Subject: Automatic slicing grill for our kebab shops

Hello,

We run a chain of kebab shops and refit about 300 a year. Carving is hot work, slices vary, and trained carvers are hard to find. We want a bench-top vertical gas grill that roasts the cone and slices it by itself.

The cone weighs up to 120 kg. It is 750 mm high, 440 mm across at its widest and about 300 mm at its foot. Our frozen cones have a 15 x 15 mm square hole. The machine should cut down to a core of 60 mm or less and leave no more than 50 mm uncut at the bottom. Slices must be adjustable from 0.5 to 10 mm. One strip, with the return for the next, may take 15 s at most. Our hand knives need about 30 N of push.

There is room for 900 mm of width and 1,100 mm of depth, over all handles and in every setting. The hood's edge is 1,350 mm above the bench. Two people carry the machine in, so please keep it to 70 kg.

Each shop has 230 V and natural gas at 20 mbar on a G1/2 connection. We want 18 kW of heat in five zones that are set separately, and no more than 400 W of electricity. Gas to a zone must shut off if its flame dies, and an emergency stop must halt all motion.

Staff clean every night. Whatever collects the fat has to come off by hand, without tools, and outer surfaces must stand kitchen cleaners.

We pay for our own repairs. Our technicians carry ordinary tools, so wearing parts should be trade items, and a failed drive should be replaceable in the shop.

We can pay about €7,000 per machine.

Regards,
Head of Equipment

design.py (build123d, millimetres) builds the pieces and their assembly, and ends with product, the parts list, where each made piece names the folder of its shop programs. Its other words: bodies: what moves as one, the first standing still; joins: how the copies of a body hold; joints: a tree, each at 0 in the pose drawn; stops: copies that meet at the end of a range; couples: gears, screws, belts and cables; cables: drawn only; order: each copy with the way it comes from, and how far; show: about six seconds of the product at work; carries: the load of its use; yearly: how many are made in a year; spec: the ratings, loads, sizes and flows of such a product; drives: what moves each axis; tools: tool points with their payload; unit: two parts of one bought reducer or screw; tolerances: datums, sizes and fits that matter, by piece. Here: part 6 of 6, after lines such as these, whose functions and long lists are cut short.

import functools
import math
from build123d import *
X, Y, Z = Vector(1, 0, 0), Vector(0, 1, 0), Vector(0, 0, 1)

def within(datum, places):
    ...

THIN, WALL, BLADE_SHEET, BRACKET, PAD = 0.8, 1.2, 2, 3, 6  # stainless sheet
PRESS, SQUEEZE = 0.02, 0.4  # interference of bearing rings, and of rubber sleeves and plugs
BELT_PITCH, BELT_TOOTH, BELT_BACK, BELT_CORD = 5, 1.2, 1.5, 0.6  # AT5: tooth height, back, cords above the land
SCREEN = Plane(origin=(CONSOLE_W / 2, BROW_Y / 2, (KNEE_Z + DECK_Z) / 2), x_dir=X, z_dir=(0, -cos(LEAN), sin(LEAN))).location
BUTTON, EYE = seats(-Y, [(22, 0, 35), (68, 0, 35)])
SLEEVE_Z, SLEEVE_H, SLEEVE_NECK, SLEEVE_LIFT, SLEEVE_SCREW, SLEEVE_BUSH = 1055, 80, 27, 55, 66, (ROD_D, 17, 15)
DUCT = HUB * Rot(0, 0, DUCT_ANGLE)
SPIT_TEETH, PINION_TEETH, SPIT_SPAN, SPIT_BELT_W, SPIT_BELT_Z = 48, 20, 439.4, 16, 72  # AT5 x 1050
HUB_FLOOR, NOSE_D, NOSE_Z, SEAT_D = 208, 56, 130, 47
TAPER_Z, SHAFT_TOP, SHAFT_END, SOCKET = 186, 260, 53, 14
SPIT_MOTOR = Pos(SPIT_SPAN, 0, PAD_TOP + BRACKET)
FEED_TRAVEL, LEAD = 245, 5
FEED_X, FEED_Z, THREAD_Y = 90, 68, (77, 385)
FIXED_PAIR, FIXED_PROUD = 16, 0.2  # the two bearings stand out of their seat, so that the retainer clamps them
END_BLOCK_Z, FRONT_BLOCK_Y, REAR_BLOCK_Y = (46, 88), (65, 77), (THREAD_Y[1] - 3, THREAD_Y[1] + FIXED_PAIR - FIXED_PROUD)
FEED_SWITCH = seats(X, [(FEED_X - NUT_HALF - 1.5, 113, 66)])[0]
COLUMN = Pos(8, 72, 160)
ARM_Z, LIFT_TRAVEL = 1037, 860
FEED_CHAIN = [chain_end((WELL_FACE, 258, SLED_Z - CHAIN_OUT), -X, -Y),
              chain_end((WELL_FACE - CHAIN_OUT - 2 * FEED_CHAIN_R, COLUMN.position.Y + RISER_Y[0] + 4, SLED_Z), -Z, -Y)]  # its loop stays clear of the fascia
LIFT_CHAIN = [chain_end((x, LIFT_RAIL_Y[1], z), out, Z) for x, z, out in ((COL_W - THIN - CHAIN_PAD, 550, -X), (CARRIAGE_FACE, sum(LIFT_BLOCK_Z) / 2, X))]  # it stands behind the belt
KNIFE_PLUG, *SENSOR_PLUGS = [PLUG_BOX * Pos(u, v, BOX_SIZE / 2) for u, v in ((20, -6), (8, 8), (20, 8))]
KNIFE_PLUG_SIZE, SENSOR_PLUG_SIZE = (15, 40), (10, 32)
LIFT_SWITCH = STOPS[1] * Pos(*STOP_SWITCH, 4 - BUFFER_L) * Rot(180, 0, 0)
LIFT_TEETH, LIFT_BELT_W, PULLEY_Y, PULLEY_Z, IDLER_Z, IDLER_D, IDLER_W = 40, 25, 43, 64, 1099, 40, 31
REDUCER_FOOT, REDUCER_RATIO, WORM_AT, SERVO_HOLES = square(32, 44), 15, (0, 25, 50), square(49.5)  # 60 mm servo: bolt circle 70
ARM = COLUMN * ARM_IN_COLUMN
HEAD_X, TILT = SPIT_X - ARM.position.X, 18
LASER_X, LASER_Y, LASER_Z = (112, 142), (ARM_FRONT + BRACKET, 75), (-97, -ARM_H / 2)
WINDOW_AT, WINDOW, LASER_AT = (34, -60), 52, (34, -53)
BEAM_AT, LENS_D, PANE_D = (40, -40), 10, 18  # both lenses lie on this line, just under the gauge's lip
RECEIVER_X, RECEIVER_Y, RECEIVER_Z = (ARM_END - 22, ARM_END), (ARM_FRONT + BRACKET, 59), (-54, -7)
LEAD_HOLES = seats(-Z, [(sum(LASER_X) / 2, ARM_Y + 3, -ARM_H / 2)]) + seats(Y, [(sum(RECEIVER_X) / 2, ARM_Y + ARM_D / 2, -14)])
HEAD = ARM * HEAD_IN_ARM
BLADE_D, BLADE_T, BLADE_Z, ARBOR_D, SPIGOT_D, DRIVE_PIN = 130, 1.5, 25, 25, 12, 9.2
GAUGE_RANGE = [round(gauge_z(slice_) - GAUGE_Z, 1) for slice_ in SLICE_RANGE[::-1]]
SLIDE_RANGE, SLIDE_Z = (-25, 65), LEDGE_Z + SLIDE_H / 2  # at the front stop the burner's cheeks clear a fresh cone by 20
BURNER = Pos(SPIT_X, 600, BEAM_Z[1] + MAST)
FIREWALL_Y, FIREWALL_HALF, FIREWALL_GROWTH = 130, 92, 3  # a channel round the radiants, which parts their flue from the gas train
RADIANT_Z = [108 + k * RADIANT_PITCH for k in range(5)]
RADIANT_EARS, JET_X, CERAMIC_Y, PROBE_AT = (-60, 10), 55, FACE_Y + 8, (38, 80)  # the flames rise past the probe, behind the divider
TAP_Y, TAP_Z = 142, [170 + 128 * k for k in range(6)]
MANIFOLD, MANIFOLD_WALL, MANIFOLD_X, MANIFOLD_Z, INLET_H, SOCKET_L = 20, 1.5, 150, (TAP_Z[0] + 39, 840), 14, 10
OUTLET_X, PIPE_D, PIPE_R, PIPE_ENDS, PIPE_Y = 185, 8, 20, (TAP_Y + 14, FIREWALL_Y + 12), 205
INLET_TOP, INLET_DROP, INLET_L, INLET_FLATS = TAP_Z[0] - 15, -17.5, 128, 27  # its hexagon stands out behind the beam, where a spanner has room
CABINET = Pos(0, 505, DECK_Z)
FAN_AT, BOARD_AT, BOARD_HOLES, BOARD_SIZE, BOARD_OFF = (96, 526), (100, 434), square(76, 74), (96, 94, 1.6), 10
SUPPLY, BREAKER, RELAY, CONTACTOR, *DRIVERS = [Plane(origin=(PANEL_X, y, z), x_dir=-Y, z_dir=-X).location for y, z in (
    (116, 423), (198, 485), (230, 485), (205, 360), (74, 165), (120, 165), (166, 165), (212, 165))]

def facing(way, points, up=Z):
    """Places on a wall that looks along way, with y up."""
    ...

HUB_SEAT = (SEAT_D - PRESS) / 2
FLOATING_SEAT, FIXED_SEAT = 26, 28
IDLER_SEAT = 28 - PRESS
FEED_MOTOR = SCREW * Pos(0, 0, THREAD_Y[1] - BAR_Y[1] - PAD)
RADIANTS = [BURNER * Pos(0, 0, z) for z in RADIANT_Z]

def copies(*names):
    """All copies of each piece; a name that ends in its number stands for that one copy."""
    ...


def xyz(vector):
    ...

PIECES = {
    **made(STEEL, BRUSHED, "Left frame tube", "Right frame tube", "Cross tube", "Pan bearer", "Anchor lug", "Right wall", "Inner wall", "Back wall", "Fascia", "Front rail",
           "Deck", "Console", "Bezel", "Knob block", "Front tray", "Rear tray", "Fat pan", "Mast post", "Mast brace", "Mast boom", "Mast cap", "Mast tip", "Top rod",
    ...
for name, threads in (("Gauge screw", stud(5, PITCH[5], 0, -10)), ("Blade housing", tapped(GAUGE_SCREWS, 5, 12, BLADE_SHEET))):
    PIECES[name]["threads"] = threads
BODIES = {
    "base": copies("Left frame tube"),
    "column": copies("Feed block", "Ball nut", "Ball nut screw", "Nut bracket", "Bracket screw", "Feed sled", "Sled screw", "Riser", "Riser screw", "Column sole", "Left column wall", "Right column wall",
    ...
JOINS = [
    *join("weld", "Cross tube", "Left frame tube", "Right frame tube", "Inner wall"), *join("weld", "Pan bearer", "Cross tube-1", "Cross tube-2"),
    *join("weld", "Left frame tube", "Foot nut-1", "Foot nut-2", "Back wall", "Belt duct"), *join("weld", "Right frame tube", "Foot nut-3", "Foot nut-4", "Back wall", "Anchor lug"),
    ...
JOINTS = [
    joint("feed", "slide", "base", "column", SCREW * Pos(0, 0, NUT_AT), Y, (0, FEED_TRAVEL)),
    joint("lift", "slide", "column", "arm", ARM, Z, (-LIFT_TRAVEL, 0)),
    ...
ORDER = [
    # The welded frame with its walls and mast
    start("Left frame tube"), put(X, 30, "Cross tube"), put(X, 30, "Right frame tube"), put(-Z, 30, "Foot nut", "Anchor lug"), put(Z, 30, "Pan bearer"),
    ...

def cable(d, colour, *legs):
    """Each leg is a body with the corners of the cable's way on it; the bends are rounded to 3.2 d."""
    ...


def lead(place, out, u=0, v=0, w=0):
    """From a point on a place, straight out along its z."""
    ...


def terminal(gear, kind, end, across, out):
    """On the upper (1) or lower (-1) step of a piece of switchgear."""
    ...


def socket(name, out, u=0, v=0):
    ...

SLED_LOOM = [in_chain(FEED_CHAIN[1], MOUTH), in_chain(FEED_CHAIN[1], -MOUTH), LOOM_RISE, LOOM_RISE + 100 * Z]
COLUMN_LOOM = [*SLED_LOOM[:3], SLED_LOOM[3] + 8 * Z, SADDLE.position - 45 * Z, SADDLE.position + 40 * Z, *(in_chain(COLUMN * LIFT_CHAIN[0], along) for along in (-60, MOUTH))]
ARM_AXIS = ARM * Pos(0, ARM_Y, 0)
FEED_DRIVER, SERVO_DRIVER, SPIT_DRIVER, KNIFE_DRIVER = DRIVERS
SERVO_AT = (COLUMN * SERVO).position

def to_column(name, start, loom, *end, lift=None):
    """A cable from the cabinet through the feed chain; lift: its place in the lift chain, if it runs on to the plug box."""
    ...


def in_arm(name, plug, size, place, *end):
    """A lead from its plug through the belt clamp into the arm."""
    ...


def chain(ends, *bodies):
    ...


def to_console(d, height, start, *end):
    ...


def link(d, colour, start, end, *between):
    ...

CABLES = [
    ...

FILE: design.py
    *[link(1.6, colour, socket("Fan", 20 + v, v=v), lead(CABINET * facing(Y, [(FAN_AT[0] + 26, THIN, FAN_AT[1] - 19)])[0], 17 + v, v=v, w=15), (128, 538 + v, 600))
      for colour, v in (("red", 1.25), ("black", -1.25))],
    *[wire for k, (driver, name) in enumerate(zip(DRIVERS, ("Feed driver", "Lift driver", "Spit driver", "Knife driver"))) for wire in (
        link(3.5, "red", terminal(SUPPLY, "supply", -1, 14 - 12 * k, 55), terminal(driver, "driver", 1, -11, 20)),
        link(2.5, "grey", terminal(RELAY, "relay", -1, 3.9 - 2.6 * k, 12), terminal(driver, "driver", 1, 3, 34), (46, 715 - 3 * k, 560), (58, 700 - 20 * (3 - k), 420)),
        link(3.5, "black", terminal(SUPPLY, "supply", -1, 20 - 12 * k, 60), terminal(driver, "driver", 1, -4, 15)),
        link(4, "grey", socket(name, 20), terminal(driver, "driver", 1, 9, 26), (66, 540, 440 - 12 * k)))],
    link(6, "black", terminal(FEED_DRIVER, "driver", -1, 0, 22), [FEED_MOTOR.position + 42 * Y + z * Z for z in (28, 56)], (70, 544, 232), (70, 544, 124)),
    link(6, "black", terminal(SPIT_DRIVER, "driver", -1, 0, 24), lead(DUCT * SPIT_MOTOR, 24, w=116), (68, 671, 230)),
    to_column("servo", [*terminal(SERVO_DRIVER, "driver", -1, 7, 40), (52, 618, 219), (139, 552, 219)], SLED_LOOM, (140, 200, 262), (137, 200, 345), (137, SERVO_AT.Y + 30, 345)),
    to_column("encoder", [*terminal(SERVO_DRIVER, "driver", -1, -8, 20), (72, 633, 238), (139, 562, 232)], COLUMN_LOOM[:6], (168, 192, 440), (SERVO_AT.X, SERVO_AT.Y + 7, 440), (SERVO_AT.X, SERVO_AT.Y + 7, 402)),
    to_column("home", [*socket("Lift home", 14), (50, 532, 240), (136, 550, 240)], COLUMN_LOOM[:6], (174, 211, 450), (174, 211, 1277), (60, 211, 1277), *lead(COLUMN * LIFT_SWITCH, -11, w=-30)[::-1]),
    to_column("knife", [*terminal(KNIFE_DRIVER, "driver", -1, 0, 26), (66, 717, 224), (139, 660, 224), (139, 560, 224)], COLUMN_LOOM, lift=(0, 0)),
    to_column("laser", [*socket("Laser", 12), (141, 540, 240)], COLUMN_LOOM, lift=(-5.5, -2)),
    to_column("receiver", [*socket("Receiver", 18), (54, 536, 246), (134, 554, 246)], COLUMN_LOOM, lift=(-5.5, 2)),
    chain(FEED_CHAIN, "base", "column"), chain(within(COLUMN, LIFT_CHAIN), "column", "arm"),
    in_arm("knife", KNIFE_PLUG, KNIFE_PLUG_SIZE, (1.8, 0), ARM_AXIS.position + (HEAD_X - 28) * X + 7.5 * Z),
    in_arm("laser", SENSOR_PLUGS[0], SENSOR_PLUG_SIZE, (-3, 1.6), *lead(ARM * LEAD_HOLES[0], 55, w=-15), (ARM * Pos(sum(LASER_X) / 2, LASER_AT[0] - 33.5, WINDOW_AT[1])).position),
    in_arm("receiver", SENSOR_PLUGS[1], SENSOR_PLUG_SIZE, (-3, -1.6), *[(HEAD * Pos(x, y, -42.5)).position for x, y in ((70, -22), (38, -23), (20, -31), (-20, -31), (-38, -23), (-70, -22))],
           *lead(ARM * LEAD_HOLES[1], 50, w=-11), (ARM * Pos(RECEIVER_X[1] - 9, BEAM_AT[0] - 8, BEAM_AT[1] + 9)).position),
    to_console(3, -7.4, [*terminal(RELAY, "relay", 1, -6, 30), (28, 660, 620), (58, 556, 290)], (11, 60, 52), *lead(BUTTON, -26, v=-4, w=-24)[::-1]),
    to_console(5, 0, [*socket("Touch panel", 26), (141, 544, 410), (32, 544, 300)], *lead(SCREEN * Pos(-56, 0, -12) * Rot(0, -90, 0), 16)[::-1]),
    to_console(3, 4.2, [*socket("Console", 32, v=2.5), (141, 550, 402), (34, 550, 294)], (11, 52, 60), *lead(BUTTON, -20, w=-24)[::-1]),
    to_console(3, 7.4, [*socket("Console", 37, v=-2.5), (141, 555, 396), (36, 555, 288)], (14, 56, 52), (30, 44, 42), *lead(EYE, -22, w=-16)[::-1]),
    to_console(3, -4.2, [*socket("Feed home", 10), (32, 530, 300)], *lead(FEED_SWITCH, -15, w=-30)[::-1]),
    *[cable(2.5, "copper", ("burner", *[(BURNER * Pos(*corner)).position for corner in (
        (PROBE_AT[0], FIREWALL_Y + 4, low), (PROBE_AT[0], 150, low), (128, 150, low), (128, 94, high), (OUTLET_X, 94, high), (OUTLET_X, TAP_Y - 32, high))]))
      for low, high in zip([z + PROBE_AT[1] for z in RADIANT_Z], TAP_Z[1:])],
]

product = {
    "name": "Doner cutting robot, five burners, 120 kg",
    "yearly": 300,
    "pieces": PIECES,
    "bodies": BODIES,
    "joins": JOINS,
    "joints": JOINTS,
    "stops": [{"joint": name, "at": at, "between": pair} for name, at, *pair in (
        ("feed", 0, "Buffer-1", "Nut bracket-1"), ("feed", FEED_TRAVEL, "Buffer-2", "Nut bracket-1"),
        ("lift", -LIFT_TRAVEL, "Lift buffer-1", "Lift carriage-1"), ("lift", 0, "Lift buffer-2", "Lift carriage-1"),
        *[("burner", end, "Slide pin-1", "Slide bar-2") for end in SLIDE_RANGE], *[("gauge", end, "Gauge screw-1", "Slice gauge-1") for end in GAUGE_RANGE],
        ("holder", 0, "Holder pin-1", "Top rod-1"), ("holder", SLEEVE_LIFT, "Holder sleeve-1", "Top rod-1"))],
    "couples": [
        {"follows": "feed screw", "drive": "feed", "ratio": -360 / LEAD, "between": ["Ball screw-1", "Ball nut-1"], "unit": True},
        {"follows": "lift pulley", "drive": "lift", "ratio": -360 / (LIFT_TEETH * BELT_PITCH), "between": ["Lift pulley-1", "Belt clamp-1"], "belt": "Lift belt-1"},
        {"follows": "lift rotor", "drive": "lift pulley", "ratio": REDUCER_RATIO, "between": ["Reducer worm-1", "Reducer wheel-1"], "unit": True},
        {"follows": "idler", "drive": "lift pulley", "between": ["Idler-1", "Lift pulley-1"], "belt": "Lift belt-1"},
        {"follows": "spit pinion", "drive": "spit", "between": ["Spit pinion-1", "Spit pulley-1"], "belt": "Spit belt-1"},
    ],

    "drives": [
        {"joint": "feed", "by": ["Feed motor-1", "Feed motor shaft-1"], "rated": 300, "peak": 500, "speed": 80, "brake": False},
        {"joint": "lift", "by": ["Lift motor-1", "Lift motor shaft-1"], "rated": 190, "peak": 380, "speed": 400, "brake": True},
        {"joint": "blade", "by": ["Knife motor-1", "Knife motor shaft-1"], "rated": 0.4, "peak": 0.8, "speed": 18000, "brake": False},
        {"joint": "spit", "by": ["Spit motor-1", "Spit motor shaft-1"], "rated": 15, "peak": 20, "speed": 36, "brake": False},
    ],
    "tools": [{"on": "Blade housing-1", "at": xyz((HEAD * Pos(0, -BLADE_D / 2, BLADE_Z)).position), "payload_kg": 3}],
    "carries": [{"on": ["Meat plate-1"], "newtons": 1180}],  # 120 kg of meat
    # 230 V, 1.7 A with the drivers' limits (3 A without them, 6 A peak): plug, gland, two-pole main switch, C10 breaker with its 30 mA trip, in 1 mm2; then the logic supply, and through the contactor the power supply.
    # Earth: studs in cabinet and door, and the power supply.
    # Logic, 24 V, 0.8 A of the logic supply's 1.25 A. Behind the board's fuse: touch panel (RS485), fan, laser, receiver, both home switches, contactor coil.
    #   The safety relay takes its 24 V and 0 V straight from the logic supply, in 2 x 0.5 mm2.
    # 5 V, 0.5 A from the board's converter: processor, the drivers' opto inputs, console button, infrared receiver.
    # The board's plugs: 24 V leads are JST XH (fan and laser 2 poles, sensors 3, stop circuit 4, touch panel 5), 5 V leads JST PH (knife driver 3, steppers 4, lift 5, console 6),
    #   so a lead fits only a socket of its own voltage and pin-out.
    # Drives, 24 V in 2.5 mm2: 20.9 A rated of the power supply's 25 A, and 37.9 A at all peaks together of its 50 A. The limits below hold them to 12.9 A.
    #   Feed motor and spit motor: a stepper driver each, 4 x 0.5 mm2. The spit's gives 2.8 A; the feed's is set to 1.1 A, so that the feed stalls at its 500 N.
    #   Lift motor, 10 A and 20 A peak, and its brake: servo driver, 4 x 1.5 mm2 and a pair; its encoder has a screened cable to that driver.
    #   Knife motor, 7 A and 14 A peak, and its Hall sensors: brushless driver, 3 x 1 mm2 and five cores, through both chains, the plug box and the arm.
    #   The servo driver is set to draw 5 A at most from the power supply, and the knife's driver 4 A, which keeps the machine below 400 W.
    #   The cables in the chains are chain cables, rated for bends of 5 diameters.
    # Emergency stop: each of its two break contacts is a channel of the safety relay. At once, the relay takes the torque off feed, lift and spit, drops the lift's brake,
    #   and brakes the knife; after 1 s it opens the contactor's coil circuit (J14.1 to J14.2). It closes again only when the console button's second contact is pressed
    #   and let go, and only if the contactor's mirror contact shows that it has opened.
    # Each thermocouple holds the magnet of its own gas tap.
    "cables": CABLES,
    "tolerances": {name: {"general": "ISO 2768-mK", "features": [{"at": at, "size": size, "ra": 0.8} for size, *at in fits]} for name, *fits in (
        ("Hub housing", ("JS7", HUB_SEAT, 0, NOSE_Z + 6), ("JS7", HUB_SEAT, 0, TAPER_Z + 6)),
        ("Hub shaft", ("js7", 12.5 + PRESS / 2, 0, TAPER_Z + 7), ("h6", 12.5, 0, NOSE_Z + 6), ("h7", -10, 0, SPIT_BELT_Z)),
        ("Idler", *(("JS7", IDLER_SEAT / 2, 0, side * (IDLER_W / 2 - 4)) for side in (-1, 1))), ("Idler axle", ("h6", 6, 0, 0)),
        ("Fixed bearing housing", ("H7", FEED_X, THREAD_Y[1] + FIXED_PAIR / 2, FEED_Z + FIXED_SEAT / 2)),
        ("Floating bearing housing", ("H7", FEED_X, sum(FRONT_BLOCK_Y) / 2, FEED_Z + FLOATING_SEAT / 2)))}
    | {"together": [["Spine", "Column sole"]]},  # the dowel holes are reamed through both, bolted square, at assembly
    "order": ORDER,
    "show": [
        {"move": {"burner": SLIDE_RANGE[1], "spit": 60}, "seconds": 0.8},
        {"move": {"feed": 110, "lift": -200, "blade": 1080, "spit": 90}, "seconds": 1},
        {"move": {"feed": 150, "lift": -LIFT_TRAVEL + 30, "blade": 3960}, "seconds": 2, "steady": True},
        {"move": {"feed": 40, "blade": 4680}, "seconds": 0.5},
        {"move": {"feed": 0, "lift": 0, "blade": 5400, "spit": 200}, "seconds": 1.2},
        {"move": {"burner": SLIDE_RANGE[0], "spit": 360}, "seconds": 0.8},
    ],
    "spec": {
        "size": [780, 930, 1291], "grams": 70000, "volts": 230, "watts": 400,
        "hot": {copy: celsius for celsius, *names in ((850, "Ceramic plate"), (200, "Burner lid"), (110, "Left burner side", "Right burner side", "Burner back"), (60, "Burner floor", "Burner bearer"))
                for copy in copies(*names)},
        "mates": [["Gas inlet-1", "G1/2"]],
        "loads": [{"on": "Blade housing-1", "newtons": 30, "way": [0, -1, 0]}],  # the meat against the knife
        "work": [{"drive": "lift", "by": "motor", "out": "lift", "travel": 750, "newtons": 30, "rated": 190}],  # 750 mm of meat
        "flows": [
            {"of": "gas", "bar": 0.02, "in": xyz((BURNER * Pos(MANIFOLD_X, TAP_Y + INLET_L - 3, INLET_DROP)).position), "out": xyz((radiant * Pos(JET_X, FIREWALL_Y + 7.5, 0)).position),
             "open": {"gas knob 1": 0, f"gas knob {k + 2}": 0}, "shut": {f"gas knob {k + 2}": -90}, "bore": 1.4} for k, radiant in enumerate(RADIANTS)],
    },
}
